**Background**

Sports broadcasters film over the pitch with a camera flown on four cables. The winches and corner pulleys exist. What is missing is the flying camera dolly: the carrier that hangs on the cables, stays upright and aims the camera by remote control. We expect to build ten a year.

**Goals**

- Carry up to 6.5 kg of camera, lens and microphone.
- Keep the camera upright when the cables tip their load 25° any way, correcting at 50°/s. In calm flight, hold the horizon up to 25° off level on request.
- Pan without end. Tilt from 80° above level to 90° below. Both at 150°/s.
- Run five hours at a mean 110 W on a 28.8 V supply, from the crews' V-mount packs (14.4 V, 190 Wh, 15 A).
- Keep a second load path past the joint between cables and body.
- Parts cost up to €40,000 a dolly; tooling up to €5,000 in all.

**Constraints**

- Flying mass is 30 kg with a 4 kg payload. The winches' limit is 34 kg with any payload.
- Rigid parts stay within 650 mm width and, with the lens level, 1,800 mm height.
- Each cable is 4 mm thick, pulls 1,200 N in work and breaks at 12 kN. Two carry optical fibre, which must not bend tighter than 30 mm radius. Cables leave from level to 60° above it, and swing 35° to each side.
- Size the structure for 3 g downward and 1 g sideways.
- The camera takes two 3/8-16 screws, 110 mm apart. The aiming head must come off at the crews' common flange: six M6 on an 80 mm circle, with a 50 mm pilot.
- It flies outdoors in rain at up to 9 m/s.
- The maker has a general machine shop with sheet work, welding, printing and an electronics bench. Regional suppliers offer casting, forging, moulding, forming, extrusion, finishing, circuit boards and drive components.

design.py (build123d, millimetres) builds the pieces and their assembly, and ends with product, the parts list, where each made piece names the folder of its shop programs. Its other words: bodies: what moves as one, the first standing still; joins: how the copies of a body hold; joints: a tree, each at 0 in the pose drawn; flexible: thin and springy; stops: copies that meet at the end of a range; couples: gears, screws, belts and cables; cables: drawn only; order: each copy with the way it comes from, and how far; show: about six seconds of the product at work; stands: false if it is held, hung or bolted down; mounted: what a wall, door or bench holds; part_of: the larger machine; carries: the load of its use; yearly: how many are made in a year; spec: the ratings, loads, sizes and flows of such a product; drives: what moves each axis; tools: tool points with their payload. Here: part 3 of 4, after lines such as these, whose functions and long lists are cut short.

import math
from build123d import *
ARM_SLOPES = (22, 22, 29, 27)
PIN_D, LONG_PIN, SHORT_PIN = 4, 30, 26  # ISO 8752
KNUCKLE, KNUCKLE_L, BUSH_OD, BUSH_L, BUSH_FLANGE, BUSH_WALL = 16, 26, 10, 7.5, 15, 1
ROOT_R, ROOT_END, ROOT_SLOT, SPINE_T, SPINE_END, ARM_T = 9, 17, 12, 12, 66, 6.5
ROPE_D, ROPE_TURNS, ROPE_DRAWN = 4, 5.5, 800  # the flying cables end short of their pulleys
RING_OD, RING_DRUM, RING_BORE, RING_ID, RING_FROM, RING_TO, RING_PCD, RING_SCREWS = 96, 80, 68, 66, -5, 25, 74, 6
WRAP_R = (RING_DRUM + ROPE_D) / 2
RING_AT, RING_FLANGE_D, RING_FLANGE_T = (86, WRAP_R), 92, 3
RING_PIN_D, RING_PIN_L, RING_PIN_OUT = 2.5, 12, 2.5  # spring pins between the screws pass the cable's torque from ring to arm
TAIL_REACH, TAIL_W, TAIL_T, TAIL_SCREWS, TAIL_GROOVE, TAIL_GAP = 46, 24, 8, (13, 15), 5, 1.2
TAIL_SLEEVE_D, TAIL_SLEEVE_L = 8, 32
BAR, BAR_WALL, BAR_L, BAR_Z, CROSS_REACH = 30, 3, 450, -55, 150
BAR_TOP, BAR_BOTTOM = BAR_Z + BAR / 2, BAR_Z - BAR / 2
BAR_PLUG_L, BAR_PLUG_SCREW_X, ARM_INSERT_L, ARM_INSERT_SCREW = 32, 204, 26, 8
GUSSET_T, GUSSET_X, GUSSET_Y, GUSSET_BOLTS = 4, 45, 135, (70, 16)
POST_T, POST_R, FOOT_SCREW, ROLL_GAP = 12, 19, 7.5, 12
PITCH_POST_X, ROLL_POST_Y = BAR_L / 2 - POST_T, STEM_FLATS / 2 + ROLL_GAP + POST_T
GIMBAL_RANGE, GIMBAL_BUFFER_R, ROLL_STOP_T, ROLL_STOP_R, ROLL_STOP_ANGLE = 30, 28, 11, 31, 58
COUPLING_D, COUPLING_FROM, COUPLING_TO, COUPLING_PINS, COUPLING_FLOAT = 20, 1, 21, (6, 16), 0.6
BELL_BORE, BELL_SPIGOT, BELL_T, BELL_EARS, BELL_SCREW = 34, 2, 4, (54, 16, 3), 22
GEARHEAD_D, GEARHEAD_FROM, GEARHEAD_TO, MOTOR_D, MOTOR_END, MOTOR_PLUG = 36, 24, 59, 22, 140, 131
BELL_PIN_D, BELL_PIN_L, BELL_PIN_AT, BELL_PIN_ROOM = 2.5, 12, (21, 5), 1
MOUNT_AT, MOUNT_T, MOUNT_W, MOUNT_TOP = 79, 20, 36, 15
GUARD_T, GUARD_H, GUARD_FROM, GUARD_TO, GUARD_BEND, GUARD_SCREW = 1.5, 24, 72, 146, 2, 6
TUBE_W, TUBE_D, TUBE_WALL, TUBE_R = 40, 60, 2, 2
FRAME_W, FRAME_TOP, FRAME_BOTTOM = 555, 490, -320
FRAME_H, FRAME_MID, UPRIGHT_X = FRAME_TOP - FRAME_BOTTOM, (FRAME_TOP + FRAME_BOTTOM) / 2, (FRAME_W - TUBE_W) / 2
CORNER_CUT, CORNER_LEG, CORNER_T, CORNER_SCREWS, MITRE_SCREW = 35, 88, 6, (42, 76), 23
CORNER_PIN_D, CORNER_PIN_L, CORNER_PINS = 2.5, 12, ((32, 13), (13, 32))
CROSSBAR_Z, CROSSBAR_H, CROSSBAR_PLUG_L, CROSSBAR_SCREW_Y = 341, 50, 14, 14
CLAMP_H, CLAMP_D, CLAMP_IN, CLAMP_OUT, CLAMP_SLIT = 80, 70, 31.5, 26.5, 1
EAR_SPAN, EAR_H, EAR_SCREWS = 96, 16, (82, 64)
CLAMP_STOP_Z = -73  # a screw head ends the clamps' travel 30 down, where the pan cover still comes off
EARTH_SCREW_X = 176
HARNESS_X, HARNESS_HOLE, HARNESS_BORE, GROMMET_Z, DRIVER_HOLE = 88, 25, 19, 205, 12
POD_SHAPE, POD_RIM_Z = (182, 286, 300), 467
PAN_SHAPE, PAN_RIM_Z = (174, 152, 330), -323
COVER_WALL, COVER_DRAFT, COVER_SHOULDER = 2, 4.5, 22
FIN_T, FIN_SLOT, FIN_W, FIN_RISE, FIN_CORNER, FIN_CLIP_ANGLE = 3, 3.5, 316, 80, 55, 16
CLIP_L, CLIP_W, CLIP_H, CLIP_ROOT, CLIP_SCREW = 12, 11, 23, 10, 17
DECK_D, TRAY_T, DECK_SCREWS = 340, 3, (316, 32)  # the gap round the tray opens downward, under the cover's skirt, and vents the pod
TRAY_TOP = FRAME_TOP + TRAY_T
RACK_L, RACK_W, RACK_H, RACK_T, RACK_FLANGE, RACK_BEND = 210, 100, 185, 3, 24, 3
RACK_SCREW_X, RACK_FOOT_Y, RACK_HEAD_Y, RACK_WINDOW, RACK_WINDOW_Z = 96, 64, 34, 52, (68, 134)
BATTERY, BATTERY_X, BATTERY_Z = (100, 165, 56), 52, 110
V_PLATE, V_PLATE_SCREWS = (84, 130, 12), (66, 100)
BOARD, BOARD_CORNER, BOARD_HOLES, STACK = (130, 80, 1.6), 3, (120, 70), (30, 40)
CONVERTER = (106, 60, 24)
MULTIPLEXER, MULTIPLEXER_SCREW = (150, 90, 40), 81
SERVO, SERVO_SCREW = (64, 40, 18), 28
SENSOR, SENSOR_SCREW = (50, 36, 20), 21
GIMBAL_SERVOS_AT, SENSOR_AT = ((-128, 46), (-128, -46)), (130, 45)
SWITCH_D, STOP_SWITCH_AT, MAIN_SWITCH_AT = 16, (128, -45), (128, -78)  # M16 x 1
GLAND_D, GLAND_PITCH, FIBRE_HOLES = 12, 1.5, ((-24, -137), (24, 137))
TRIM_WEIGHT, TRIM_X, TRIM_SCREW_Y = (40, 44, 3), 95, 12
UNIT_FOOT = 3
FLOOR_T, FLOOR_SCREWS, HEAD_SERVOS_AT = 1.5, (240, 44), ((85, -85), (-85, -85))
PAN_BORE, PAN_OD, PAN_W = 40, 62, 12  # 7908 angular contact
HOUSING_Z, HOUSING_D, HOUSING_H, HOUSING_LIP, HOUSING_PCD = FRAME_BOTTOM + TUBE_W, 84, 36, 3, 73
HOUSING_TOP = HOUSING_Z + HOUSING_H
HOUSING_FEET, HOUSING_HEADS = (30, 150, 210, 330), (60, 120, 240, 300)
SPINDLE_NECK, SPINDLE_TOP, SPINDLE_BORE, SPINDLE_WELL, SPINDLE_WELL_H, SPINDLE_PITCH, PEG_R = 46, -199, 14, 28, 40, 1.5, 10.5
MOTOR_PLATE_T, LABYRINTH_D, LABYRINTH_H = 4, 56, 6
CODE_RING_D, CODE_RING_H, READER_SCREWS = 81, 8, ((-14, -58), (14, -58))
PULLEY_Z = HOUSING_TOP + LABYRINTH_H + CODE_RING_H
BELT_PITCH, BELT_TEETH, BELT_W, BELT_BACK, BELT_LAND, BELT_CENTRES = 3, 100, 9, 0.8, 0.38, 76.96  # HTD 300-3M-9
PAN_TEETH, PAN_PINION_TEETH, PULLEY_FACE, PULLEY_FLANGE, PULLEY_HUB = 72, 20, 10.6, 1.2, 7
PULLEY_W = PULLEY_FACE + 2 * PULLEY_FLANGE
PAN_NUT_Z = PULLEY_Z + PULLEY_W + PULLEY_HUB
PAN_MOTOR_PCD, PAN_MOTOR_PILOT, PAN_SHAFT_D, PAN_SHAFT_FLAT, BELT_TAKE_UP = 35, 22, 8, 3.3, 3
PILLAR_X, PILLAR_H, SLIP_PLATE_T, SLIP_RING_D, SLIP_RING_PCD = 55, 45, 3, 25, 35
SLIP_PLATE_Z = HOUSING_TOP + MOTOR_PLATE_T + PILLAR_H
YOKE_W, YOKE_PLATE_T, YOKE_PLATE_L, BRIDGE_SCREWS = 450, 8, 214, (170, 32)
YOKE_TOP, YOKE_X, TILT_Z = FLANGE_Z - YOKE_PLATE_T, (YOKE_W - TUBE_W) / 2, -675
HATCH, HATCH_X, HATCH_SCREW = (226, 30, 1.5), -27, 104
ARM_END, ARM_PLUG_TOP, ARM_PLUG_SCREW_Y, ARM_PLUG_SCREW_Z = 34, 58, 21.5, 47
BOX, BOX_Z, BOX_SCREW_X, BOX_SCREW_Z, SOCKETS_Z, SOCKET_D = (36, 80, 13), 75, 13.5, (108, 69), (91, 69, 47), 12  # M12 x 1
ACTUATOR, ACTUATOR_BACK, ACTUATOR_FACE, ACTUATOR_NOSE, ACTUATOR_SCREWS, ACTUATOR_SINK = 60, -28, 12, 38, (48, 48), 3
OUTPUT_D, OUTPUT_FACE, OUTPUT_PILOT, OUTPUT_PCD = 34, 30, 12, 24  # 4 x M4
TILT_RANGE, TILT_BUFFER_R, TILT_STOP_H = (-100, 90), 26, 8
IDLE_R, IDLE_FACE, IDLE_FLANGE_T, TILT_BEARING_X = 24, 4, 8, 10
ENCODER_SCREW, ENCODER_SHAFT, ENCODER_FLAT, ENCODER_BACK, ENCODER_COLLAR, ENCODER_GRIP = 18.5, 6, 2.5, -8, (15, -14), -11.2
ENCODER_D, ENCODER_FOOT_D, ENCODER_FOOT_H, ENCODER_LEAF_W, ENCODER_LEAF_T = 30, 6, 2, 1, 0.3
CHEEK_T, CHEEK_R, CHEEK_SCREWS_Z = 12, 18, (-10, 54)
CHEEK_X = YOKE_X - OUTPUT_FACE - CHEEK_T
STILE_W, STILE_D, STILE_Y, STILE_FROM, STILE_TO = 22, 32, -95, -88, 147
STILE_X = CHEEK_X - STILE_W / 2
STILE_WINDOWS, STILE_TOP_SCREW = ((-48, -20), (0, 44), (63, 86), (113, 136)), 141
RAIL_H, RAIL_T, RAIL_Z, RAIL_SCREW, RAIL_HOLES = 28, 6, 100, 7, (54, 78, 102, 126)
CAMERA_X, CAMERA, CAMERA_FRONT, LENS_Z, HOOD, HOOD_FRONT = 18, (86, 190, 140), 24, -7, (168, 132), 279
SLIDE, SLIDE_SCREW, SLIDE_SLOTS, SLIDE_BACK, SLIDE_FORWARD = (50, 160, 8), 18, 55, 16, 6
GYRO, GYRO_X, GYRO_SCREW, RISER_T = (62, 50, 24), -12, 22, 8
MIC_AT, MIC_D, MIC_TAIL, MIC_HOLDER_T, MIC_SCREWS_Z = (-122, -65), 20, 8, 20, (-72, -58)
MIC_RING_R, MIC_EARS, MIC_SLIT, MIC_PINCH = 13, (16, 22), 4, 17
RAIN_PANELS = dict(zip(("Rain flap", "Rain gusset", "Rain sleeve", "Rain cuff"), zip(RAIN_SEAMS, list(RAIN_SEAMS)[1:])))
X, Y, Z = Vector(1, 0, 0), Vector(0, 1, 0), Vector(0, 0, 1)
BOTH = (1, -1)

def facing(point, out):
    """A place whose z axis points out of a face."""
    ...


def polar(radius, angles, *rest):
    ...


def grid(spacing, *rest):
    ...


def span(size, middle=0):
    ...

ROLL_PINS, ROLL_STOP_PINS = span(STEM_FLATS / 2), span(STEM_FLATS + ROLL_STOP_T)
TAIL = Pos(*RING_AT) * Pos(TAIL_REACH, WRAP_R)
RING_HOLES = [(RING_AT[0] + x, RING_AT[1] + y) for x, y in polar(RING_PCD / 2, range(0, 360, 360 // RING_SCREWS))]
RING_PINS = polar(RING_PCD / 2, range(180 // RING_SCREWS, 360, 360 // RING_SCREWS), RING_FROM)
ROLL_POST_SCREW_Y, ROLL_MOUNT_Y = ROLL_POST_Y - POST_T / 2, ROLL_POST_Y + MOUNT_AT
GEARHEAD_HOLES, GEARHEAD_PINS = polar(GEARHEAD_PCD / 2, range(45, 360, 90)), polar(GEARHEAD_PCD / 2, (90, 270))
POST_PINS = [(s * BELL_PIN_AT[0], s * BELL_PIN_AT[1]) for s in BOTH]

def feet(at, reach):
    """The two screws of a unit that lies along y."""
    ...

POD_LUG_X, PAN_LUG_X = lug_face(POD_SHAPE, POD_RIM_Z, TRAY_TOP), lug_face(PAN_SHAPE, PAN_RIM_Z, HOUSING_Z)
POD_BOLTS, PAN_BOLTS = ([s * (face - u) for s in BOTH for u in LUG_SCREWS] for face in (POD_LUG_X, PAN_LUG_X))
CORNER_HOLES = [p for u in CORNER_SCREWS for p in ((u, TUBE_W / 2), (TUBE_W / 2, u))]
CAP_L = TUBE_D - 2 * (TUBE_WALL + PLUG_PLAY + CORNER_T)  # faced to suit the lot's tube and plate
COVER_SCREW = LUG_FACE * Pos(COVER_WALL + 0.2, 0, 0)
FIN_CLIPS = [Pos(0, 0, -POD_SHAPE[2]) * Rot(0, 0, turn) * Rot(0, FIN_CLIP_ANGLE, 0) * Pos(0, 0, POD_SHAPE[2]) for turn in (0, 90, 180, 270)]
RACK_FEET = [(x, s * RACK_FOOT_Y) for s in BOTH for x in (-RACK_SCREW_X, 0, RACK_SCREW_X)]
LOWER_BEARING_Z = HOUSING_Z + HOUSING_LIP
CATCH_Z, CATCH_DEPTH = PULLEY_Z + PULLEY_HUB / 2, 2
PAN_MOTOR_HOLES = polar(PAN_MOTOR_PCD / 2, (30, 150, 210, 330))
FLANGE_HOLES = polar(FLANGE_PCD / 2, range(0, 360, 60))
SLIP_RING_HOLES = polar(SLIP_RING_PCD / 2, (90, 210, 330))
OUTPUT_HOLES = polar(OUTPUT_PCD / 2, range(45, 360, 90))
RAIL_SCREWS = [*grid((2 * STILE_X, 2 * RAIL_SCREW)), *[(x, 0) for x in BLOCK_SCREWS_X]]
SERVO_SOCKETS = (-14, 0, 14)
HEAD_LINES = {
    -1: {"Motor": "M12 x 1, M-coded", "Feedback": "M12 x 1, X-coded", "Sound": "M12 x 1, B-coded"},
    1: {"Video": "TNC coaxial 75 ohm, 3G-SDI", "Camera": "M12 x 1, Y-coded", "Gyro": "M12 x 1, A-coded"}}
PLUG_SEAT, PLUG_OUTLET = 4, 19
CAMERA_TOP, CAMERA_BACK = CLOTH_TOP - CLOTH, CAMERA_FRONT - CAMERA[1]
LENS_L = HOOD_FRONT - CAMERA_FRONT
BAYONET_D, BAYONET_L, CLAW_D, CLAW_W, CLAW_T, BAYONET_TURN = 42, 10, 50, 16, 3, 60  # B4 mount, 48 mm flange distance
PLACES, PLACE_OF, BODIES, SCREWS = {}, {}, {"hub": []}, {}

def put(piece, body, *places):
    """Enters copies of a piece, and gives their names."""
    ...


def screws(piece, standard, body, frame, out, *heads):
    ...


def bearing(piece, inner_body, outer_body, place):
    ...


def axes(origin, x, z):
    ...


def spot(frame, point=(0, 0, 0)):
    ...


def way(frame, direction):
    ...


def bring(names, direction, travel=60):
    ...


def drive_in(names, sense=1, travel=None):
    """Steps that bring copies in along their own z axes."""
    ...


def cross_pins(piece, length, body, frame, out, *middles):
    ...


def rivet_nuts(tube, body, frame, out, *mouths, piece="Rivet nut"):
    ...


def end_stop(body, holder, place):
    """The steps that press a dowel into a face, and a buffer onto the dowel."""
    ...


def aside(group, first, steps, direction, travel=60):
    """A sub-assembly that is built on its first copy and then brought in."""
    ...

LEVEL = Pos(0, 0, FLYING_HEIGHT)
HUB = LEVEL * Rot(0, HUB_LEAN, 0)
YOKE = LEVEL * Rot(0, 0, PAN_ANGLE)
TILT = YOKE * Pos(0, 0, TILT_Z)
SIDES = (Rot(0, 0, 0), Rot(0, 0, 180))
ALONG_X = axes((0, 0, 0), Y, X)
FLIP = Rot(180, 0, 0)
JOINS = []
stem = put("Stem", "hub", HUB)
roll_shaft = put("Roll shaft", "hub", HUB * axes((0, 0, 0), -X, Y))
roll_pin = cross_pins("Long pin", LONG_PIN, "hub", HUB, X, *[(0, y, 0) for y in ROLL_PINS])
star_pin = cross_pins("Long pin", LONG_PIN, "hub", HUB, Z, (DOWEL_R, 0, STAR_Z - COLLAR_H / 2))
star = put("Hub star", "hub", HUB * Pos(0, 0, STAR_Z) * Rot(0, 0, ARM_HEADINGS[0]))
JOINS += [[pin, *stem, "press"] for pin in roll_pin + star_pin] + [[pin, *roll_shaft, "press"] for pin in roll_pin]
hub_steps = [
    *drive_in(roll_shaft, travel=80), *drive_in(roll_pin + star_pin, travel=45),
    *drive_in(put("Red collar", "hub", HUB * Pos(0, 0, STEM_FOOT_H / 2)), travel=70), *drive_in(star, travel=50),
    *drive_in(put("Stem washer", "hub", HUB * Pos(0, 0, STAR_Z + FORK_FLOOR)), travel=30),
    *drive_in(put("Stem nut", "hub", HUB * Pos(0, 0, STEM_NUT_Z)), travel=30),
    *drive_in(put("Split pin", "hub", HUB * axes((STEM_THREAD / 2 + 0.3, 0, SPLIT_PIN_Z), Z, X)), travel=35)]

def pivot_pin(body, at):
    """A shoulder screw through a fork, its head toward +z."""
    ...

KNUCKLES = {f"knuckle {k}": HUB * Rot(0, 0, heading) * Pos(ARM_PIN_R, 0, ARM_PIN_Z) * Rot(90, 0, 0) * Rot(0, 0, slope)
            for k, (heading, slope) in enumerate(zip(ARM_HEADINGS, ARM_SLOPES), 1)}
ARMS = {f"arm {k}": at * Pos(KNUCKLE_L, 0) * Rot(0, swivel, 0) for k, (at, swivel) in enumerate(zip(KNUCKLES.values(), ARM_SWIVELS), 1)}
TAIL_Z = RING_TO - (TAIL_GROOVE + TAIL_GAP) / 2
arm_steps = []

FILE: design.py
for (link, eye), (name, at) in zip(KNUCKLES.items(), ARMS.items()):
    knuckle, swivel = put("Knuckle", link, eye), at * Rot(90, 0, 0)
    bushes = put("Knuckle bush", link, *[bore * end * Pos(0, 0, KNUCKLE / 2) for bore in (eye, swivel) for end in (Pos(), FLIP)])
    cable_ring = put("Cable ring", name, at * Pos(*RING_AT))
    ring_pins = put("Ring pin", name, *[at * Pos(*RING_AT, -RING_PIN_OUT) * facing(p, -Z) for p in RING_PINS])
    JOINS += [[bush, *knuckle, "press"] for bush in bushes] + [[pin, *cable_ring, "press"] for pin in ring_pins]
    arm_steps += aside(f"hub {name}", put("Hub arm", name, at), [
        *aside(f"bushed {link}", knuckle, drive_in(bushes, travel=10), way(at, -X), 30), *pivot_pin(name, swivel),
        *aside(f"pinned {cable_ring[0]}", cable_ring, drive_in(ring_pins, travel=15), way(at, Z), 20),
        *drive_in(screws("Ring screw", "ISO7380 M3x12", name, at, -Z, *[(*p, -ROOT_R) for p in RING_HOLES])),
        *drive_in(put("Ring flange", name, at * Pos(0, 0, RING_TO)), travel=20),
        *drive_in(screws("Ring screw", "ISO7380 M3x12", name, at, Z, *[(*p, RING_TO + RING_FLANGE_T) for p in RING_HOLES])),
        *drive_in(put("Tail sleeve", name, at * TAIL * facing((-TAIL_W / 2, 0, TAIL_Z), X)), travel=30),
        *drive_in(put("Tail clamp", name, at * TAIL * Pos(0, 0, RING_TO - TAIL_GAP) * FLIP), travel=12),
        *drive_in(screws("Tail screw", "ISO4762 M4x12", name, at * TAIL, Z, *grid(TAIL_SCREWS, RING_TO + RING_FLANGE_T)))], way(eye, X), 40)
    arm_steps += pivot_pin("hub", eye)

# Gimbal: four alike drives, two to an axis
cradle_bar = put("Cradle bar", "cradle", LEVEL * Pos(0, 0, BAR_Z))
gimbal_steps = []
for side in SIDES:
    gimbal_steps += bring(put("Bar plug", "cradle", LEVEL * side * Pos(BAR_L / 2, 0, BAR_Z)), way(side, X))
    for s in BOTH:
        gimbal_steps += drive_in(screws("Bar plug screw", "ISO7380 M4x12", "cradle", LEVEL * side, Y * s, (BAR_PLUG_SCREW_X, s * BAR / 2, BAR_Z)))
gimbal_steps += [
    *bring(put("Cradle gusset", "cradle", LEVEL * Pos(0, 0, BAR_BOTTOM - GUSSET_T)), -Z),
    *drive_in(screws("Gusset screw", "ISO7380 M5x45", "cradle", LEVEL, -Z, *grid(GUSSET_BOLTS, BAR_BOTTOM - GUSSET_T))),
    *bring(put("Gusset nut", "cradle", *[LEVEL * Pos(*p) for p in grid(GUSSET_BOLTS, BAR_TOP)]), Z)]
for side in SIDES:
    at = LEVEL * side * Pos(0, 0, BAR_Z) * Rot(0, 0, 90)
    tube, end_plug = put("Cradle arm", "cradle", at), put("Tube plug", "cradle", at * Pos(CROSS_REACH, 0) * ALONG_X)
    JOINS.append([*end_plug, *tube, "press"])
    gimbal_steps += aside(f"fitted {tube[0]}", tube, [
        *bring(put("Arm insert", "cradle", at * Pos(ROLL_POST_SCREW_Y, 0)), way(at, -X)), *drive_in(end_plug, travel=20),
        *drive_in([n for s in BOTH for n in screws("Bar plug screw", "ISO7380 M4x12", "cradle", at, Y * s,
            *[(x, s * BAR / 2, 0) for x in span(2 * ARM_INSERT_SCREW, ROLL_POST_SCREW_Y)])])], Z)


def foot_screws(station, z, through_gusset):
    piece, standard, y = ("Gusset screw", "ISO7380 M5x45", BAR_BOTTOM - GUSSET_T) if through_gusset else ("Bar screw", "ISO7380 M5x40", BAR_BOTTOM)
    return drive_in(screws(piece, standard, "cradle", LEVEL * station, -Y, *[(s * FOOT_SCREW, y, z) for s in BOTH]))


def bearing_post(station, body, shaft, direction):
    post = put("Bearing post", "cradle", LEVEL * station)
    rings = bearing("Bearing", body, "cradle", LEVEL * station * Pos(0, 0, -POST_T))
    JOINS.extend([[rings[0], *shaft, "press"], [rings[1], *post, "press"]])
    buffer = end_stop("cradle", post, LEVEL * station * facing((0, -GIMBAL_BUFFER_R, -POST_T), -Z))
    return aside(f"fitted {post[0]}", post, drive_in(rings, -1, 20) + buffer, direction, 70)


def gimbal_drive(station, body, frame, piece):
    at, turning = LEVEL * station, frame * station
    motor = put("Gimbal motor", "cradle", at) + put("Gimbal motor shaft", body, turning)
    pins = put("Coupling pin", body, *[turning * facing(Z * z - out * (COUPLING_D / 2), out) for out, z in zip((Y, X), COUPLING_PINS)])
    coupling = put(piece, body, turning)
    bell = put("Gearhead bell", "cradle", at)
    post = f"Bearing post-{len(PLACES['Gearhead bell'])}"
    face_pins = put("Bell pin", "cradle", *[at * facing((*p, GEARHEAD_FROM - BELL_T), -Z) for p in GEARHEAD_PINS])
    post_pins = cross_pins("Bell pin", BELL_PIN_L, "cradle", at, Z, *POST_PINS)
    for pressed, holders in ((pins, coupling), (face_pins, [*bell, motor[0]]), (post_pins, [*bell, post])):
        JOINS.extend([pin, holder, "press"] for pin in pressed for holder in holders)
    guard_screws = [n for s in BOTH for n in screws("Guard screw", "ISO7380 M3x8", "cradle", at, X * s,
        *[(s * (MOUNT_W / 2 + GUARD_T), y, MOUNT_AT) for y in span(2 * GUARD_SCREW)])]
    return [
        *drive_in(post_pins, travel=15),
        *aside(f"fitted {motor[0]}", motor, [
            *drive_in(coupling, -1, 20), *drive_in(pins[1:], travel=30), *drive_in(bell, -1, 30), *drive_in(face_pins, travel=35),
            *drive_in(screws("Gearhead screw", "ISO4762 M3x10", "cradle", at, -Z, *[(*p, GEARHEAD_FROM - BELL_T) for p in GEARHEAD_HOLES]))],
            way(at, Z), 15),
        *drive_in(screws("Bell screw", "ISO4762 M4x35", "cradle", at, Z, *[(s * BELL_SCREW, 0, GEARHEAD_FROM) for s in BOTH])),
        *drive_in(pins[:1], travel=30), *drive_in(put("Motor mount", "cradle", at), travel=75), *foot_screws(station, MOUNT_AT, body == "hub"),
        *bring(put("Motor guard", "cradle", at), Z, 40), *drive_in(guard_screws)]


ROLL_STATIONS = [axes(Y * (s * ROLL_POST_Y), X * -s, Y * s) for s in BOTH]
PITCH_STATIONS = [side * axes(X * PITCH_POST_X, -Y, -X) for side in SIDES]
for station in ROLL_STATIONS:
    at = HUB * station * Pos(0, 0, ROLL_STOP_PINS[1] - ROLL_POST_Y)
    stop, pin = put("Roll stop", "hub", at), cross_pins("Short pin", SHORT_PIN, "hub", at, X, (0, 0, 0))
    JOINS += [[*pin, *stop, "press"], [*pin, *roll_shaft, "press"]]
    hub_steps += drive_in(stop, travel=50) + drive_in(pin, travel=30)
    hub_steps += bearing_post(station, "hub", roll_shaft, way(station, Z))
gimbal_steps += aside("cable hub", stem, hub_steps, Z)
for station in ROLL_STATIONS:
    gimbal_steps += foot_screws(station, -POST_T / 2, True) + gimbal_drive(station, "hub", HUB, "Roll coupling")
for side, station in zip(SIDES, PITCH_STATIONS):
    clamp, trunnion = put("Inner clamp", "frame", LEVEL * side * Pos(UPRIGHT_X, 0, 0)), put("Trunnion", "frame", LEVEL * station)
    JOINS.append([*trunnion, *clamp, "press"])
    gimbal_steps += bearing_post(station, "frame", trunnion, Z) + foot_screws(station, -POST_T / 2, False)
    gimbal_steps += aside(f"fitted {clamp[0]}", clamp, drive_in(trunnion, -1, 60), way(side, X),
        30) + gimbal_drive(station, "frame", LEVEL, "Pitch coupling")
gimbal_steps += arm_steps


# Frame
def corners(frame, body, width, z, down):
    """A crossmember's two corners: the steps that fit their plates, and those that screw the legs to them."""
    first, then = [], []
    for s in BOTH:
        at = frame * axes((s * width / 2, 0, z), X * -s, (X * -s).cross(down))
        cap, pack = put("Corner cap", body, at), []
        for face in BOTH:
            plate = put("Corner plate", body, at * Pos(0, 0, face * (CAP_L + CORNER_T) / 2 - CORNER_T / 2))
            pins = put("Corner pin", body, *[at * facing((*p, face * (CAP_L / 2 + CORNER_T)), Z * face) for p in CORNER_PINS])
            JOINS.extend([pin, held, "press"] for pin in pins for held in cap + plate)
            pack += drive_in(plate, face, 10) + drive_in(pins, travel=15)
        first += aside(f"pinned {cap[0]}", cap, pack, way(at, -X), 100)
        for face in BOTH:
            heads = [(*p, face * TUBE_D / 2) for p in CORNER_HOLES]
            first += drive_in(screws("Corner screw", "ISO7380 M5x8", body, at, Z * face, *heads[::2]))
            then += drive_in(screws("Corner screw", "ISO7380 M5x8", body, at, Z * face, *heads[1::2])
                             + screws("Mitre screw", "ISO7380 M5x16", body, at, Z * face, (MITRE_SCREW, MITRE_SCREW, face * TUBE_D / 2)))
    return first, then


bottom_member = put("Bottom member", "frame", LEVEL * Pos(0, 0, FRAME_BOTTOM + TUBE_W / 2) * FLIP)
bottom_plates, bottom_screws = corners(LEVEL, "frame", FRAME_W, FRAME_BOTTOM, Z)
top_plates, top_screws = corners(LEVEL, "frame", FRAME_W, FRAME_TOP, -Z)
frame_steps = bring(put("Upright", "frame", *[LEVEL * side * axes((UPRIGHT_X, 0, FRAME_MID), Z, X) for side in SIDES]), Z, 100) + bottom_screws
for k, side in enumerate(SIDES, 1):
    stop = ("frame", LEVEL * side, -X, (UPRIGHT_X - TUBE_W / 2, 0, CLAMP_STOP_Z))
    frame_steps += rivet_nuts(f"Upright-{k}", *stop) + drive_in(screws("Clamp stop screw", "ISO4762 M3x8", *stop))
frame_steps += aside("gimbal", cradle_bar, gimbal_steps, Z, 580)
plug_steps, crossbar_screws = [], []

for side in SIDES:
    at = LEVEL * side
    frame_steps += bring(put("Outer clamp", "frame", at * Pos(UPRIGHT_X, 0, 0)), way(side, X))
    frame_steps += drive_in(screws("Clamp screw", "ISO4762 M5x40", "frame", at, X, *[(UPRIGHT_X + CLAMP_OUT, y, z) for y, z in grid(EAR_SCREWS)]))
    frame_steps += drive_in(put("Harness grommet", "frame", at * facing((UPRIGHT_X - TUBE_W / 2, 0, GROMMET_Z), -X)), travel=15)
    at *= Pos(UPRIGHT_X - TUBE_W / 2, 0, CROSSBAR_Z)
    plug_steps += bring(put("Crossbar plug", "frame", at), way(side, X))
    for s in BOTH:
        plug_steps += drive_in(screws("Crossbar plug screw", "ISO7380 M5x10", "frame", at, Z * s, (-CROSSBAR_PLUG_L / 2, 0, s * CROSSBAR_H / 2)))
        crossbar_screws += screws("Inside screw", "ISO4762 M5x12", "frame", at, X, (TUBE_WALL, s * CROSSBAR_SCREW_Y, 0))
frame_steps += aside("plugged crossbar", put("Crossbar", "frame", LEVEL * Pos(0, 0, CROSSBAR_Z)),
    plug_steps, -Y, 80) + drive_in(crossbar_screws, travel=60)
for k, side in enumerate(SIDES, 1):
    hole_plugs = put("Hole plug", "frame", *[LEVEL * side * facing((FRAME_W / 2, y, CROSSBAR_Z), X) for y in span(2 * CROSSBAR_SCREW_Y)])
    JOINS += [[plug, f"Upright-{k}", "snap"] for plug in hole_plugs]
    frame_steps += drive_in(hole_plugs, travel=15)
frame_steps += aside("frame head", put("Top member", "frame", LEVEL * Pos(0, 0, FRAME_TOP - TUBE_W / 2)), top_plates, Z, 100) + top_screws
frame_steps += bring(put("Harness grommet", "frame", *[LEVEL * Pos(s * HARNESS_X, 0, FRAME_TOP) for s in BOTH]), Z, 15)
JOINS += [[f"{half} clamp-{k}", f"Upright-{k}", "clamp"] for k in (1, 2) for half in ("Inner", "Outer")]


def lugs(frame, face, z, bolts, under):
    """The steps that bolt two lugs down, and the places of the two screws that hold their cover."""
    places = [frame * side * Pos(face, 0, z) for side in SIDES]
    fit = [*bring(put("Cover lug", "frame", *places), Z, 30),
           *drive_in(screws("Deck screw", "ISO4762 M5x16", "frame", frame, -Z, *[(x, 0, under) for x in bolts]), travel=60)]
    return fit, [at * COVER_SCREW * ALONG_X for at in places]


def screwed_down(piece, deck, places, reach):
    units = put(piece, "frame", *[deck * Pos(*at) * Rot(0, 0, 90) for at in places])
    return bring(units, Z, 30) + drive_in(screws("Unit screw", "ISO4762 M3x6", "frame", deck,
        Z, *[(*p, UNIT_FOOT) for at in places for p in feet(at, reach)]))


# Pan unit
MOTOR_DECK = LEVEL * Pos(0, 0, HOUSING_TOP + MOTOR_PLATE_T)
PAN_MOTOR = LEVEL * Pos(0, BELT_CENTRES, HOUSING_TOP)
PAN_ROTOR = PAN_MOTOR * Rot(0, 0, -5)
PAN_PINION = PAN_ROTOR * Pos(0, 0, PULLEY_Z - HOUSING_TOP)
SLIP_RING = Pos(0, 0, SLIP_PLATE_Z + SLIP_PLATE_T)
housing, spindle = put("Pan housing", "frame", LEVEL * Pos(0, 0, HOUSING_Z)), put("Pan spindle", "yoke", YOKE)
pan_bearings = [bearing("Pan bearing", "yoke", "frame", LEVEL * Pos(0, 0, z)) for z in (LOWER_BEARING_Z, HOUSING_TOP - PAN_W)]
JOINS += [[rings[0], *spindle, "press"] for rings in pan_bearings]
pan_lugs, pan_cover_screws = lugs(LEVEL, PAN_LUG_X, HOUSING_Z, PAN_BOLTS, HOUSING_Z - TUBE_WALL)
earth_point = ("frame", LEVEL, -Y, (EARTH_SCREW_X, -TUBE_D / 2, FRAME_BOTTOM + TUBE_W / 2))
servo_feet = [p for at in HEAD_SERVOS_AT for p in feet(at, SERVO_SCREW)]
pan_steps = [
    *rivet_nuts(*bottom_member, "frame", LEVEL, -Z, *grid(FLOOR_SCREWS, FRAME_BOTTOM)),
    *rivet_nuts(*bottom_member, *earth_point, piece="Large rivet nut"), *drive_in(screws("Earth screw", "ISO7380 M5x10", *earth_point)),
    *bring(put("Harness grommet", "frame", LEVEL * Pos(HARNESS_X, 0, HOUSING_Z)), Z, 15),
    *aside("pan cartridge", housing, [
        *bring(pan_bearings[0], Z), *bring(put("Pan spacer", "frame", LEVEL * Pos(0, 0, LOWER_BEARING_Z + PAN_W)), Z),
        *bring(put("Inner spacer", "yoke", YOKE * Pos(0, 0, LOWER_BEARING_Z + PAN_W)), Z), *bring(pan_bearings[1], Z),
        *bring(put("Pan motor plate", "frame", LEVEL * Pos(0, 0, HOUSING_TOP)), Z),
        *drive_in(screws("Motor plate screw", "ISO10642 M4x12", "frame", MOTOR_DECK, Z, *polar(HOUSING_PCD / 2, HOUSING_HEADS)))], Z),
    *drive_in(screws("Inside screw", "ISO4762 M5x12", "frame", LEVEL, -Z, *polar(HOUSING_PCD / 2, HOUSING_FEET, HOUSING_Z - TUBE_WALL)), travel=60),
    *bring(spindle, -Z, 140),
    *bring(put("Labyrinth ring", "yoke", YOKE * Pos(0, 0, HOUSING_TOP)), Z),
    *bring(put("Pan encoder ring", "yoke", YOKE * Pos(0, 0, HOUSING_TOP + LABYRINTH_H)) + put("Pan encoder reader", "frame", MOTOR_DECK), Z),
    *drive_in(screws("Reader screw", "ISO4762 M3x16", "frame", MOTOR_DECK, Z, *[(*p, 12) for p in READER_SCREWS])),
    *bring(put("Pan pulley", "yoke", YOKE * Pos(0, 0, PULLEY_Z)), Z),
    *bring(put("Spindle nut", "yoke", YOKE * Pos(0, 0, PAN_NUT_Z)), Z),
    *drive_in([n for s in BOTH for n in screws("Catch screw", "ISO4026 M4x10", "yoke",
        YOKE, X * s, (s * (PAN_BORE / 2 - CATCH_DEPTH + 10), 0, CATCH_Z))]),
    *bring(put("Pan motor", "frame", PAN_MOTOR) + put("Pan motor shaft", "pan rotor", PAN_ROTOR), -Z),
    *drive_in(screws("Pan motor screw", "ISO4762 M4x10", "frame", PAN_MOTOR, Z, *[(*p, MOTOR_PLATE_T) for p in PAN_MOTOR_HOLES])),
    *bring(put("Pan pinion", "pan rotor", PAN_PINION), Z),
    *drive_in(screws("Pinion screw", "ISO4026 M4x5", "pan rotor", PAN_PINION, Y, (0, PAN_SHAFT_FLAT + 5, PULLEY_HUB / 2))),
    {"put": put("Pan belt", "frame", LEVEL * Pos(0, 0, PULLEY_Z + PULLEY_HUB + (PULLEY_W - BELT_W) / 2) * Rot(0, 0, 90)), "in_place": "wound"},
    *bring(put("Slip ring pillar", "frame", *[MOTOR_DECK * Pos(s * PILLAR_X, 0) for s in BOTH]), Z),
    *bring(put("Slip ring plate", "frame", LEVEL * Pos(0, 0, SLIP_PLATE_Z)), Z),
    *drive_in(screws("Plate screw", "ISO7380 M4x8", "frame", LEVEL * SLIP_RING, Z, *[(s * PILLAR_X, 0) for s in BOTH])),
    *bring(put("Slip ring stator", "frame", LEVEL * SLIP_RING) + put("Slip ring rotor", "yoke", YOKE * SLIP_RING), Z),
    *drive_in(screws("Unit screw", "ISO4762 M3x6", "frame", LEVEL * SLIP_RING, Z, *[(*p, 3) for p in SLIP_RING_HOLES])),
    *pan_lugs,
    *aside("fitted floor", put("Pan floor", "frame", LEVEL * Pos(0, 0, FRAME_BOTTOM - FLOOR_T)), [
        *bring(put("Servo drive", "frame", *[LEVEL * Pos(*at, FRAME_BOTTOM) * Rot(0, 0, 90) for at in HEAD_SERVOS_AT]), Z, 30),
        *drive_in(screws("Floor screw", "ISO7380 M3x10", "frame", LEVEL, -Z, *[(*p, FRAME_BOTTOM - FLOOR_T) for p in servo_feet])),
        *bring(put("Floor nut", "frame", *[LEVEL * Pos(*p, FRAME_BOTTOM + UNIT_FOOT) for p in servo_feet]), Z, 30)], -Z),
    *drive_in(screws("Floor screw", "ISO7380 M3x10", "frame", LEVEL, -Z, *grid(FLOOR_SCREWS, FRAME_BOTTOM - FLOOR_T))),
    *bring(put("Yoke plate", "yoke", YOKE * Pos(0, 0, YOKE_TOP)), -Z),
    *drive_in(screws("Flange screw", "ISO10642 M6x16", "yoke", YOKE, -Z, *[(*p, YOKE_TOP) for p in FLANGE_HOLES])),
    *bring(put("Pan cover", "frame", LEVEL * Pos(0, 0, PAN_RIM_Z)), Z, 160),
    *drive_in([n for at in pan_cover_screws for n in screws("Cover screw", "ISO7380 M4x10", "frame", at, Z, (0, 0, 0))])]

# Yoke and tilt drive
DRIVEN_END, IDLE_END = (TILT * side * Pos(-YOKE_X, 0, 0) for side in SIDES)
DRIVEN_AXLE, IDLE_AXLE = DRIVEN_END * ALONG_X, IDLE_END * ALONG_X
ACROSS, AHEAD = way(YOKE, X), way(YOKE, Y)
case, idle_block = put("Tilt case", "yoke", DRIVEN_END), put("Idle block", "yoke", IDLE_END)
idle_stub, idler = put("Idle stub", "camera", IDLE_AXLE), bearing("Bearing", "camera", "yoke", IDLE_AXLE * Pos(0, 0, TILT_BEARING_X))
JOINS.append([idler[0], *idle_stub, "press"])
case_steps = [
    *bring(put("Tilt actuator", "yoke", DRIVEN_AXLE) + put("Tilt actuator output", "camera", DRIVEN_AXLE), -ACROSS),
    *drive_in(screws("Actuator screw", "ISO4762 M4x45", "yoke", DRIVEN_AXLE, -Z, *grid(ACTUATOR_SCREWS, ACTUATOR_BACK + ACTUATOR_SINK)))]
idle_steps = [
    *aside("idle stub with bearing", idle_stub, bring(idler, ACROSS), -ACROSS, 50),
    *bring(put("Tilt encoder", "yoke", IDLE_AXLE) + put("Tilt encoder hub", "camera", IDLE_AXLE), ACROSS),
    *drive_in(screws("Encoder screw", "ISO7380 M3x8", "yoke", IDLE_END, -X, *[(IDLE_FACE - ENCODER_FOOT_H, s * ENCODER_SCREW, 0) for s in BOTH]))]
yoke_steps, yoke_screws = corners(YOKE, "yoke", YOKE_W, YOKE_TOP, -Z)
PLUG_TURNS = {-1: (215, 225, -70), 1: (-20, -30, -70)}  # which way each lead leaves, seen from behind
plugs = {}
for s, arm, end, steps in ((-1, "Left yoke arm", case, case_steps), (1, "Right yoke arm", idle_block, idle_steps)):
    at = TILT * Pos(s * YOKE_X, 0, 0)
    back = at * axes((0, -TUBE_D / 2, 0), X, -Y)
    sockets = []
    for line, z, turn in zip(HEAD_LINES[s], SOCKETS_Z, PLUG_TURNS[s]):
        sockets += put(f"{line} socket", "yoke", back * Pos(0, z, BOX[2]) * Rot(0, 0, 90))
        [plugs[line]] = put(f"{line} plug", "yoke", back * Pos(0, z, BOX[2] + PLUG_SEAT) * Rot(0, 0, turn))
    tenon_screws = [n for f in BOTH for n in screws("Tenon screw", "ISO7380 M4x10", "yoke", at, X * f,
        *[(f * TUBE_W / 2, y, ARM_PLUG_SCREW_Z) for y in span(2 * ARM_PLUG_SCREW_Y)])]
    yoke_steps += aside(f"fitted {arm}", put(arm, "yoke", at * axes((0, 0, 0), Z, X * s)), [
        *rivet_nuts(f"{arm}-1", "yoke", back, Z, *[(f * BOX_SCREW_X, z, 0) for z in BOX_SCREW_Z for f in BOTH]),
        *aside(f"fitted {end[0]}", end, steps, -Z, 40), *drive_in(tenon_screws),
        *bring(put("Connector box", "yoke", back * Pos(0, BOX_Z)), -AHEAD),
        *drive_in(screws("Box screw", "ISO7380 M3x20", "yoke", back, Z, *[(f * BOX_SCREW_X, z, BOX[2]) for z in BOX_SCREW_Z for f in BOTH])),
        *bring(sockets, -AHEAD)], -Z, 100)
HATCH_AT = YOKE * axes((HATCH_X, -TUBE_D / 2, YOKE_TOP - TUBE_W / 2), X, -Y)
yoke_steps += rivet_nuts("Yoke bridge-1", "yoke", HATCH_AT, Z, *[(s * HATCH_SCREW, 0, 0) for s in BOTH])
yoke_steps += bring(put("Harness grommet", "yoke", YOKE * Pos(0, 0, YOKE_TOP)), Z, 15)
head_steps = [
    *aside("whole yoke", put("Yoke bridge", "yoke", YOKE * Pos(0, 0, YOKE_TOP - TUBE_W / 2)), yoke_steps + yoke_screws, -Z),
    *drive_in(screws("Bridge screw", "ISO4762 M6x10", "yoke", YOKE, -Z, *grid(BRIDGE_SCREWS, YOKE_TOP - TUBE_WALL)), travel=60),
    *bring(put("Bridge hatch", "yoke", HATCH_AT), -AHEAD),
    *drive_in(screws("Hatch screw", "ISO7380 M3x8", "yoke", HATCH_AT, Z, *[(s * HATCH_SCREW, 0, HATCH[2]) for s in BOTH]))]

# Camera cradle and payload
BLOCK = TILT * Pos(0, STILE_Y, RAIL_Z)
SLIDE_TOP = BLOCK * Pos(CAMERA_X, 0, -RAIL_H / 2)
GYRO_AT = BLOCK * Pos(GYRO_X, 0, RAIL_H / 2 + RISER_T)
LENS = TILT * axes((CAMERA_X, CAMERA_FRONT, LENS_Z), X, Y)
MIC = TILT * axes((MIC_AT[0], STILE_Y + STILE_D / 2 + MIC_HOLDER_T, MIC_AT[1]), X, -Y)
for s, axle in ((-1, DRIVEN_AXLE), (1, IDLE_AXLE)):
    cheek = put("Cheek", "camera", TILT * Pos(s * (CHEEK_X + CHEEK_T / 2) - CHEEK_T / 2, 0, 0) * ALONG_X)
    if axle is DRIVEN_AXLE:
        head_steps += aside("driven cheek", cheek, end_stop("camera", cheek, axle * facing((-TILT_BUFFER_R, 0, OUTPUT_FACE), -Z)), ACROSS)
    else:
        head_steps += bring(cheek, -ACROSS)
    head_steps += [
        *drive_in(screws("Output screw", "ISO4762 M4x20", "camera", axle, Z, *[(*p, OUTPUT_FACE + CHEEK_T) for p in OUTPUT_HOLES])),
        *bring(put("Cradle post", "camera", TILT * Pos(s * STILE_X, STILE_Y)), ACROSS * -s),
        *drive_in(screws("Cheek screw", "ISO4762 M5x25", "camera", TILT, X * s, *[(s * (CHEEK_X + CHEEK_T), STILE_Y, z) for z in CHEEK_SCREWS_Z]))]
head_steps += aside("camera carrier", put("Slide block", "camera", BLOCK), [
    *bring(put("Balance slide", "camera", SLIDE_TOP * Pos(0, 0, -SLIDE[2])), -Z),
    *drive_in(screws("Slide screw", "ISO4762 M6x25", "camera", SLIDE_TOP, Z, *[(s * SLIDE_SCREW, 0, RAIL_H - 10) for s in BOTH]), travel=40),
    *bring(put("Gyro riser", "camera", GYRO_AT * Pos(0, 0, -RISER_T)), Z), *bring(put("Head gyro", "camera", GYRO_AT), Z),
    *drive_in(screws("Gyro screw", "ISO4762 M3x35", "camera", GYRO_AT, Z, *[(s * GYRO_SCREW, 0, GYRO[2] - 4) for s in BOTH]), travel=45),
    *[step for s in BOTH for step in [
        *bring(put("Drilled bar", "camera", BLOCK * axes((0, s * (STILE_D + RAIL_T) / 2 + RAIL_T / 2, 0), X, -Y)), AHEAD * s, 80),
        *drive_in(screws("Drilled bar screw", "ISO4762 M4x16", "camera", BLOCK, Y * s,
            *[(x, s * (STILE_D / 2 + RAIL_T), z) for x, z in RAIL_SCREWS[4:]]))]]], Z, 80)
for s in BOTH:
    head_steps += drive_in(screws("Drilled bar screw", "ISO4762 M4x16", "camera", BLOCK, Y * s,
        *[(x, s * (STILE_D / 2 + RAIL_T), z) for x, z in RAIL_SCREWS[:4]]))
camera, lens = put("Camera", "camera", TILT * Pos(CAMERA_X, 0)), put("Lens", "camera",
    LENS) + put("Front glass", "camera", LENS * Pos(0, 0, LENS_L - 54))
rain_cover = [put(panel, "camera", TILT) for panel in RAIN_PANELS]
JOINS += [[lens[0], *camera, "clamp"], ["Microphone-1", "Microphone holder-1", "clamp"], *[[*a, *b, "sew"] for a, b in zip(rain_cover, rain_cover[1:])]]
head_steps += [
    *drive_in(screws("Post screw", "ISO7380 M4x8", "camera", TILT, -Y, *[(s * STILE_X, STILE_Y - STILE_D / 2, STILE_TOP_SCREW) for s in BOTH])),
    *drive_in(screws("Encoder set screw", "ISO4026 M3x5", "camera", IDLE_AXLE, -Y, (0, -ENCODER_FLAT - 5, ENCODER_GRIP))),
    *bring(put("Microphone holder", "camera", MIC), AHEAD, 30),
    *drive_in(screws("Holder screw", "ISO4762 M4x40", "camera", TILT, -Y, *[(s * STILE_X, STILE_Y - STILE_D / 2, z) for s in BOTH for z in MIC_SCREWS_Z])),
    *bring(put("Holder nut", "camera", *[TILT * facing((STILE_X, STILE_Y + STILE_D / 2, z), Y) for z in MIC_SCREWS_Z]), AHEAD, 15),
    *bring(put("Microphone", "camera", MIC * Pos(0, 0, MIC_HOLDER_T) * FLIP), AHEAD, 40),
    *drive_in(screws("Pinch screw", "ISO4762 M4x20", "camera", MIC, X, (MIC_EARS[0] / 2, -MIC_PINCH, MIC_HOLDER_T / 2))),
    *aside("payload", camera, [
        {"put": lens, "from": AHEAD, "travel": 30, "turn": {"at": spot(LENS), "axis": AHEAD, "angle": BAYONET_TURN}},
        *[step for panel in rain_cover[1:] for step in bring(panel, AHEAD, 460)], *bring(rain_cover[0], -AHEAD),
        *bring(put("Camera shim", "camera", *[TILT * Pos(CAMERA_X, y, CAMERA_TOP) for y in span(2 * SLIDE_SLOTS, STILE_Y)]), Z, 10)], -Z, 200),
    {"put": put("Camera screw", "camera", *[SLIDE_TOP * Pos(0, s * SLIDE_SLOTS) for s in BOTH]), "path": [Z * 100, AHEAD * -300]},
    *bring(list(plugs.values()), -AHEAD, 20)]

# Pod
TRAY = LEVEL * Pos(0, 0, TRAY_TOP)
SHELF = TRAY * Pos(0, 0, RACK_H + RACK_T)
CROWN = LEVEL * Pos(0, 0, POD_RIM_Z + POD_SHAPE[1])
pod_lugs, pod_cover_screws = lugs(LEVEL * Rot(0, 0, 90), POD_LUG_X, TRAY_TOP, POD_BOLTS, FRAME_TOP)
pod_steps = [
    *rivet_nuts("Top member-1", "frame", LEVEL, Z, *grid(DECK_SCREWS, FRAME_TOP), piece="Large rivet nut"),
    *aside("tray with lugs", put("Pod tray", "frame", LEVEL * Pos(0, 0, FRAME_TOP)), pod_lugs, Z),
    *drive_in(screws("Deck screw", "ISO4762 M5x16", "frame", TRAY, Z, *grid(DECK_SCREWS))),
    *bring(put("Fibre gland", "frame", *[LEVEL * Pos(*p, FRAME_TOP) * FLIP for p in FIBRE_HOLES]), -Z, 15),
    *bring(put("Stop switch", "frame", LEVEL * Pos(*STOP_SWITCH_AT, FRAME_TOP) * FLIP), -Z, 30),
    *bring(put("Main switch", "frame", LEVEL * Pos(*MAIN_SWITCH_AT, FRAME_TOP) * FLIP), -Z, 30),
    *screwed_down("Servo drive", TRAY, GIMBAL_SERVOS_AT, SERVO_SCREW), *screwed_down("Inertial sensor", TRAY, [SENSOR_AT], SENSOR_SCREW),
    *bring(put("Converter", "frame", TRAY), Z)]
# The power board lies on top, with a hand's room over its plugs and fuses from both ends of the rack
DECKS = UNIT_FOOT + STACK[0], UNIT_FOOT + sum(STACK) + BOARD[2]
for piece, standoff, length, z in zip(("Control board", "Power board"), ("Short standoff", "Long standoff"), STACK, DECKS):
    pod_steps += bring(put(standoff, "frame", *[TRAY * Pos(*p) for p in grid(BOARD_HOLES, z - length)]), Z)
    pod_steps += bring(put(piece, "frame", TRAY * Pos(0, 0, z)), Z)
TRIM_SCREWS, TRIM_Z = (2 * TRIM_X, 2 * TRIM_SCREW_Y), -RACK_T - TRIM_WEIGHT[2]
BATTERY_SEATS = [TRAY * side * axes((s * BATTERY_X, -RACK_W / 2 - V_PLATE[2], BATTERY_Z), X, -Y) for side in SIDES for s in BOTH]
v_plates, batteries = put("Battery plate", "frame", *BATTERY_SEATS), put("Battery", "frame", *BATTERY_SEATS)
JOINS += [[battery, plate, "snap"] for battery, plate in zip(batteries, v_plates)]
clips = [CROWN * clip for clip in FIN_CLIPS]
pod_steps += [
    *drive_in(screws("Stack screw", "ISO4762 M3x8", "frame", TRAY, Z, *grid(BOARD_HOLES, DECKS[1] + BOARD[2]))),
    *bring(put("Rack wall", "frame", *[TRAY * side for side in SIDES]), Z, 140),
    *drive_in(screws("Unit screw", "ISO4762 M3x6", "frame", TRAY, Z, *[(*p, RACK_T) for p in RACK_FEET])),
    *drive_in(v_plates, travel=40),
    *drive_in([n for at in BATTERY_SEATS for n in screws("Stack screw", "ISO4762 M3x8",
        "frame", at, Z, *grid(V_PLATE_SCREWS, 5 - V_PLATE[2]))], travel=20),
    *aside("weighted shelf", put("Rack shelf", "frame", SHELF * Pos(0, 0, -RACK_T)), [
        *drive_in(screws("Trim screw", "ISO4017 M5x55", "frame", SHELF, Z, *grid(TRIM_SCREWS))),
        *bring(put("Trim weight", "frame", *[SHELF * Pos(s * TRIM_X, 0, TRIM_Z) for s in BOTH]), -Z),
        *bring(put("Trim nut", "frame", *[SHELF * Pos(*p) * FLIP for p in grid(TRIM_SCREWS, TRIM_Z)]), -Z)], Z),
    *bring(put("Fibre multiplexer", "frame", SHELF), Z),
    *drive_in(screws("Unit screw", "ISO4762 M3x6", "frame", SHELF, Z, *grid((2 * RACK_SCREW_X, 2 * RACK_HEAD_Y)),
        *[(s * MULTIPLEXER_SCREW, 0, UNIT_FOOT) for s in BOTH])),
    *bring(batteries, Z, 100),
    *aside("crested cover", put("Pod cover", "frame", LEVEL * Pos(0, 0, POD_RIM_Z)), [
        *aside("crest", put("Lower fin", "frame", CROWN * axes((0, FIN_T / 2, 0), X, -Y)), [
            *bring(put("Upper fin", "frame", CROWN * axes((-FIN_T / 2, 0, 0), Y, X)), Z, 130),
            *drive_in(put("Fin clip", "frame", *clips), -1, 30),
            *drive_in([n for at in clips for n in screws("Fin screw", "ISO7380 M3x16", "frame", at, -Y, (0, -CLIP_W / 2, CLIP_SCREW))]),
            *drive_in(put("Fin nut", "frame", *[at * facing((0, CLIP_W / 2, CLIP_SCREW), Y) for at in clips]), travel=12)], Z),
        *drive_in([n for at in clips for n in screws("Clip screw", "TAPPING 2.9x9.5", "frame", at, -Z, (0, 0, -COVER_WALL))], travel=320)], Z, 260),
    *drive_in(put("Thumb screw", "frame", *pod_cover_screws), travel=15)]


# Cables; inside the covers each ends at its socket without its plug
def lead(d, finish, *legs, slack=False):
    """A cable along corner points, given leg by leg as (body, frame, points). It rounds each corner by four diameters, or as widely as it can if slack."""
    path = [(body, spot(frame, p)) for body, frame, points in legs for p in points]
    runs = [b - a for (_, a), (_, b) in zip(path, path[1:])]
    needs = [0, *[math.tan(math.radians(a.get_angle(b)) / 2) + 0.01 for a, b in zip(runs, runs[1:])], 0]
    room = [0.98 * run.length / (a + b) for run, a, b in zip(runs, needs, needs[1:])]
    through = [[*path[0], runs[0].normalized()]]
    for k in range(1, len(path) - 1):
        reach = needs[k] * min(room[k - 1], room[k], math.inf if slack else 4 * d)
        for run, s in ((runs[k - 1].normalized(), -1), (runs[k].normalized(), 1)):
            if (path[k][1] + run * (s * reach) - through[-1][1]).length > d / 2:
                through.append([path[k][0], path[k][1] + run * (s * reach), run])
    if (path[-1][1] - through[-1][1]).length <= d / 2:
        through.pop()
    return {"d": d, "finish": finish, "through": [*through, [*path[-1], runs[-1].normalized()]]}


def wired(d, *points, finish="black rubber"):
    """A lead that lies in the frame from end to end."""
    return lead(d, finish, ("frame", LEVEL, points))


PALE, DARK = "light grey plastic", "black rubber"


def flying_cable(arm, *tail):
    """Comes in under its ring in line with the swivel; at a friction of 0.1 its turns leave the tail clamp 38 N of 1,200."""
    ring, points = ARMS[arm] * Pos(*RING_AT), round(8 * ROPE_TURNS)
    turns = [ring * Rot(0, 0, -90 - 45 * k) * Pos(WRAP_R + 0.1, 0, (RING_TO - ROPE_D / 2 - 0.3) * k / points) for k in range(points + 1)]
    cable = lead(ROPE_D, PALE, (arm, ARMS[arm] * TAIL, [(TAIL_SLEEVE_L - TAIL_W / 2, 0, TAIL_Z), (TAIL_SLEEVE_L + 8, 0, TAIL_Z)]), *tail, slack=True)
    cable["through"][:0] = [*[[arm, spot(at), way(at, -Y)] for at in (turns[0] * Pos(0, ROPE_DRAWN), *turns)],
                            [arm, spot(ARMS[arm] * TAIL, (-TAIL_W / 2, 0, TAIL_Z)), way(ring, X)]]
    return cable


def stopper_knot(cable):
    """A figure-of-eight knot on a tail without fibre, as one lump."""
    body, end, ahead = cable["through"][-1]
    return {"d": 2.5 * ROPE_D, "finish": PALE, "through": [[body, end, ahead], [body, end + ahead * (3 * ROPE_D), ahead]]}


def through_corner(x, y, z):
    """The way behind the cap of the corner at (x, z), from the crossmember into the leg."""
    down = -1 if z > FRAME_BOTTOM + TUBE_W or z < FRAME_BOTTOM else 1
    return [(x - math.copysign(27, x), y, z), (x, y, z + 27 * down)]


TOP_RUN, BOTTOM_RUN, BRIDGE_RUN = FRAME_TOP - TUBE_W / 2, FRAME_BOTTOM + TUBE_W / 2, YOKE_TOP - TUBE_W / 2
CONTROL_Z, POWER_Z = (TRAY_TOP + z + BOARD[2] for z in DECKS)
CONVERTER_X, CONVERTER_Z, SWITCH_Z = CONVERTER[0] / 2, TRAY_TOP + 15, FRAME_TOP + 24
MUX_X, MUX_Z = MULTIPLEXER_SCREW - 5, TRAY_TOP + RACK_H + RACK_T + 22
POD_SERVO_Z, HEAD_SERVO_Z = TRAY_TOP + SERVO[2] - 2, FRAME_BOTTOM + SERVO[2] - 2
SLIP_IN_Z, SLIP_OUT_Z = SLIP_PLATE_Z + SLIP_PLATE_T + 7, SPINDLE_TOP - SPINDLE_WELL_H
SPARE_FIBRE = [(-232 + x, -50 + 0.5 * k, 430 + z) for k, (x, z) in enumerate(polar(42, range(135, 810, 45)))]


def into_pod(s):
    """A fibre's way from its gland, round the batteries, to the multiplexer."""
    x, y = FIBRE_HOLES[1]
    return [(s * u, s * v, z) for u, v, z in ((x, y, FRAME_TOP - 22), (x, y, TRAY_TOP + 3), (x, y, TRAY_TOP + 40),
        (114, 120, TRAY_TOP + 40), (112, 100, MUX_Z), (112, 30, MUX_Z), (MUX_X, 30, MUX_Z))]


TAILS = {
    "arm 1": [("hub", LEVEL, [(112, 205, 255), (100, 215, 190), (96, 170, 110), (130, 75, 22)]),
              ("frame", LEVEL, [(170, 62, -22), (235, 62, -26), (274, 60, 30), (282, 55, 130),
                  (328, 48, 300), (300, 42, 410), (240, 38, 455), (110, 45, 462),
                                (*FIBRE_HOLES[1], 420), *into_pod(1)])],
    "arm 2": [("arm 2", LEVEL, [(-185, 190, 192), (-222, 215, 205)])],
    "arm 3": [("arm 3", LEVEL, [(-172, -165, 200), (-188, -190, 180)])],
    "arm 4": [("hub", LEVEL, [(78, -198, 274), (8, -188, 244), (6, -150, 185), (-2, -125, 118), (-85, -110, 180)]),
              ("frame", LEVEL, [(-120, -90, 235), (-82, -70, 370), (-130, -58, 455), (-215, -52, 474),
                  *SPARE_FIBRE, (-256, -37, 474), (-282, -36, 422), (-228, -34, 380), (-196, -34, 462),
                                (-120, -40, 458), (20, -60, 462), (40, -100, 385), (*FIBRE_HOLES[0], 385),
                                    *into_pod(-1)])],
}
CABLES = [flying_cable(arm, *TAILS[arm]) for arm in ARMS]
CABLES += [stopper_knot(cable) for cable in CABLES[1:3]]
# Two ties round the top member take the pull off the fibre tails
for x, back, front in ((-190, 35, -61), (190, 50, -35)):
    high, low = FRAME_TOP + 4, FRAME_TOP - TUBE_W - 7
    CABLES.append(wired(1.5, (x, 1, high), (x, back, high), (x, back, low), (x, front, low), (x, front, high), (x, -1, high), finish="black plastic"))
# The safety line runs twice through all four rings
LINE_SAG = 108, 106  # how far out and how high it hangs before and behind the star
for turn in span(16):
    eyes = [(arm, at * Pos(*RING_AT) * Rot(0, 0, turn - slope) * Pos(0, 5 - RING_ID / 2), [(0, 0, RING_TO + 20), (0, 0, RING_FROM - 20)])
        for (arm, at), slope in zip(ARMS.items(), ARM_SLOPES)]
    sags = [("hub", HUB, [(0, s * (LINE_SAG[0] + turn / 2), LINE_SAG[1] + turn / 2)]) for s in BOTH]
    splice = [(0, 0, (RING_FROM + RING_TO) / 2)]
    CABLES.append(lead(ROPE_D, PALE, (*eyes[0][:2], splice + eyes[0][2][1:]), sags[0], *eyes[1:3],
        sags[1], eyes[3], (*eyes[0][:2], eyes[0][2][:1] + splice), slack=True))
# A slack sling of coated 3 mm wire rope bonds the cradle's far arm to the safety line, past stem and roll shaft
SLING_LEG = [(x, ROLL_POST_Y + GEARHEAD_TO + 5, z) for x, z in ((0, BAR_BOTTOM - 16), (30, BAR_BOTTOM - 16), (28, BAR_Z - 5), (22, 16))]
CABLES.append(lead(4, "black plastic",
    ("cradle", LEVEL, SLING_LEG),
    ("hub", HUB, [(6, LINE_SAG[0] + 20, LINE_SAG[1] - 20), (3, LINE_SAG[0] + 20, LINE_SAG[1] + 14),
                  (-3, LINE_SAG[0] - 18, LINE_SAG[1] + 14), (-6, LINE_SAG[0] - 18, LINE_SAG[1] - 20)]),
    ("cradle", LEVEL, [(-x, y, z) for x, y, z in SLING_LEG[::-1]]), slack=True))
# Two more tie the cradle bar's ends to the bottom member, past the pitch trunnions. Tape above the member keeps their slack off the yoke
SLING_X = FRAME_W / 2 - sum(CORNER_SCREWS) / 2  # between the heads of the corner screws
SLING_FOOT = [*[(SLING_X, y, z) for y, z in ((0, FRAME_BOTTOM - 8), (TUBE_D / 2 + 8, FRAME_BOTTOM - 8), (TUBE_D / 2 + 8, -278), (3, -243), (3, -215))],
              (206, 50, -150)]
SLING_HEAD = [(188, BAR / 2 + 8, -80), (188, BAR / 2 + 8, BAR_TOP + 8)]
for side in SIDES:
    CABLES.append(lead(4, "black plastic",
        ("frame", LEVEL * side, SLING_FOOT), ("cradle", LEVEL * side, SLING_HEAD),
        ("cradle", LEVEL * side, [(x, -y, z) for x, y, z in SLING_HEAD[::-1]]),
        ("frame", LEVEL * side, [(x, -y, z) for x, y, z in SLING_FOOT[::-1]])))
    CABLES.append({"d": 12, "finish": DARK, "through": [["frame", spot(LEVEL * side, (SLING_X, 0, z)), Z] for z in (-236, -222)]})

# In the pod. Where the leads meet the boards:
BATTERY_TERMINALS = [(x, s * 33) for s in BOTH for x in (-45, -26)]
POWER_OUTLETS = {"pitch": (-57, 16), "head": (-57, 0), "roll": (-57, -16), "converter": (58, 8), "main switch": (58, -10),
                 "stop switch": (9, -13), "control": (20, -13)}
CONTROL_SOCKETS = {"power": (-46, 33), "run": (-46, -33), "sensor": (58, 20), "multiplexer": (58, 0), "head": (58, -20), "gimbal": (-58, 0)}
PLATE_LEAD_Z, RISER_X = TRAY_TOP + RACK_WINDOW_Z[1] + 10, RACK_L / 2 + 17
for (x, y), plate_x in zip(BATTERY_TERMINALS, 2 * span(2 * BATTERY_X)):
    s = math.copysign(1, y)
    CABLES.append(wired(4, (plate_x, s * RACK_W / 2, PLATE_LEAD_Z), (plate_x, y, PLATE_LEAD_Z),
        (x, y, PLATE_LEAD_Z - 22), (x, y, POWER_Z), finish="red plastic"))


def from_board(at, z, rise=24):
    return [(*at, z), (*at, z + rise)]


def into_servo(at, socket, z, across=0, rise=30):
    """Down into one of a servo drive's three sockets."""
    return from_board((at[0] + across, at[1] + SERVO_SOCKETS[socket]), z, rise)[::-1]


PITCH_SERVO, ROLL_SERVO = GIMBAL_SERVOS_AT
PAN_SERVO_AT, TILT_SERVO_AT = HEAD_SERVOS_AT

CABLES += [
    wired(4, *from_board(POWER_OUTLETS["converter"], POWER_Z, 28), (76, 26, POWER_Z + 28),
        (76, 26, CONVERTER_Z), (CONVERTER_X, 26, CONVERTER_Z), finish="red plastic"),
    wired(3, (CONVERTER_X, -24, CONVERTER_Z), (RISER_X, -24, CONVERTER_Z), (RISER_X, -24, MUX_Z), (MUX_X, -24, MUX_Z), finish="red plastic"),
    wired(2, (-CONVERTER_X, 22, CONVERTER_Z), (-74, 22, CONVERTER_Z), (-74, 22, CONTROL_Z + 24), *from_board(CONTROL_SOCKETS["power"], CONTROL_Z)[::-1]),
    wired(2, *from_board(POWER_OUTLETS["control"], POWER_Z, 30), (-74, -24, POWER_Z + 30), (-74, -24, CONTROL_Z + 24),
        *from_board(CONTROL_SOCKETS["run"], CONTROL_Z)[::-1]),
    wired(3, *from_board(POWER_OUTLETS["stop switch"], POWER_Z), (85, -19, POWER_Z + 24), (*STOP_SWITCH_AT, POWER_Z + 24), (*STOP_SWITCH_AT, SWITCH_Z)),
    wired(4, *from_board(POWER_OUTLETS["main switch"], POWER_Z, 34), (134, -8, POWER_Z + 34),
        (*MAIN_SWITCH_AT, POWER_Z + 34), (*MAIN_SWITCH_AT, SWITCH_Z), finish="red plastic"),
    wired(3, *from_board(CONTROL_SOCKETS["sensor"], CONTROL_Z), (90, 16, CONTROL_Z + 24), (*SENSOR_AT, CONTROL_Z + 24),
        (*SENSOR_AT, TRAY_TOP + SENSOR[2]), finish="yellow plastic"),
    wired(3, *from_board(CONTROL_SOCKETS["multiplexer"], CONTROL_Z), (RISER_X, 0, CONTROL_Z + 24),
        (RISER_X, 0, MUX_Z), (MUX_X, 0, MUX_Z), finish="blue plastic"),
    wired(3, *from_board(CONTROL_SOCKETS["gimbal"], CONTROL_Z), *into_servo(ROLL_SERVO, 1, POD_SERVO_Z, 7, 44), finish="blue plastic"),
    wired(3, *into_servo(ROLL_SERVO, 1, POD_SERVO_Z, -7, 20)[::-1], (-156, -24, POD_SERVO_Z + 20), (-156, 24, POD_SERVO_Z + 20),
        *into_servo(PITCH_SERVO, 1, POD_SERVO_Z, -7, 20), finish="blue plastic"),
    *[wired(5, *from_board(POWER_OUTLETS[axis], POWER_Z, 36), (*at, POWER_Z + 36), (*at, POD_SERVO_Z), finish="red plastic")
        for axis, at in (("pitch", PITCH_SERVO), ("roll", ROLL_SERVO))],
]


def into_motor(station, sideways):
    """From one side above the cradle, up into a gimbal motor's socket."""
    return ("cradle", LEVEL * station, [(sideways, -32, MOTOR_PLUG), (0, -32, MOTOR_PLUG), (0, -MOTOR_D / 2 + 3, MOTOR_PLUG)])


# Each gimbal axis has one multicore of six phases and two screened encoder sets. At each end it parts into two tails, one a motor.
MULTICORE_D, MOTOR_TAIL_D, PARTING_Z = 8.5, 6, TRAY_TOP + 22
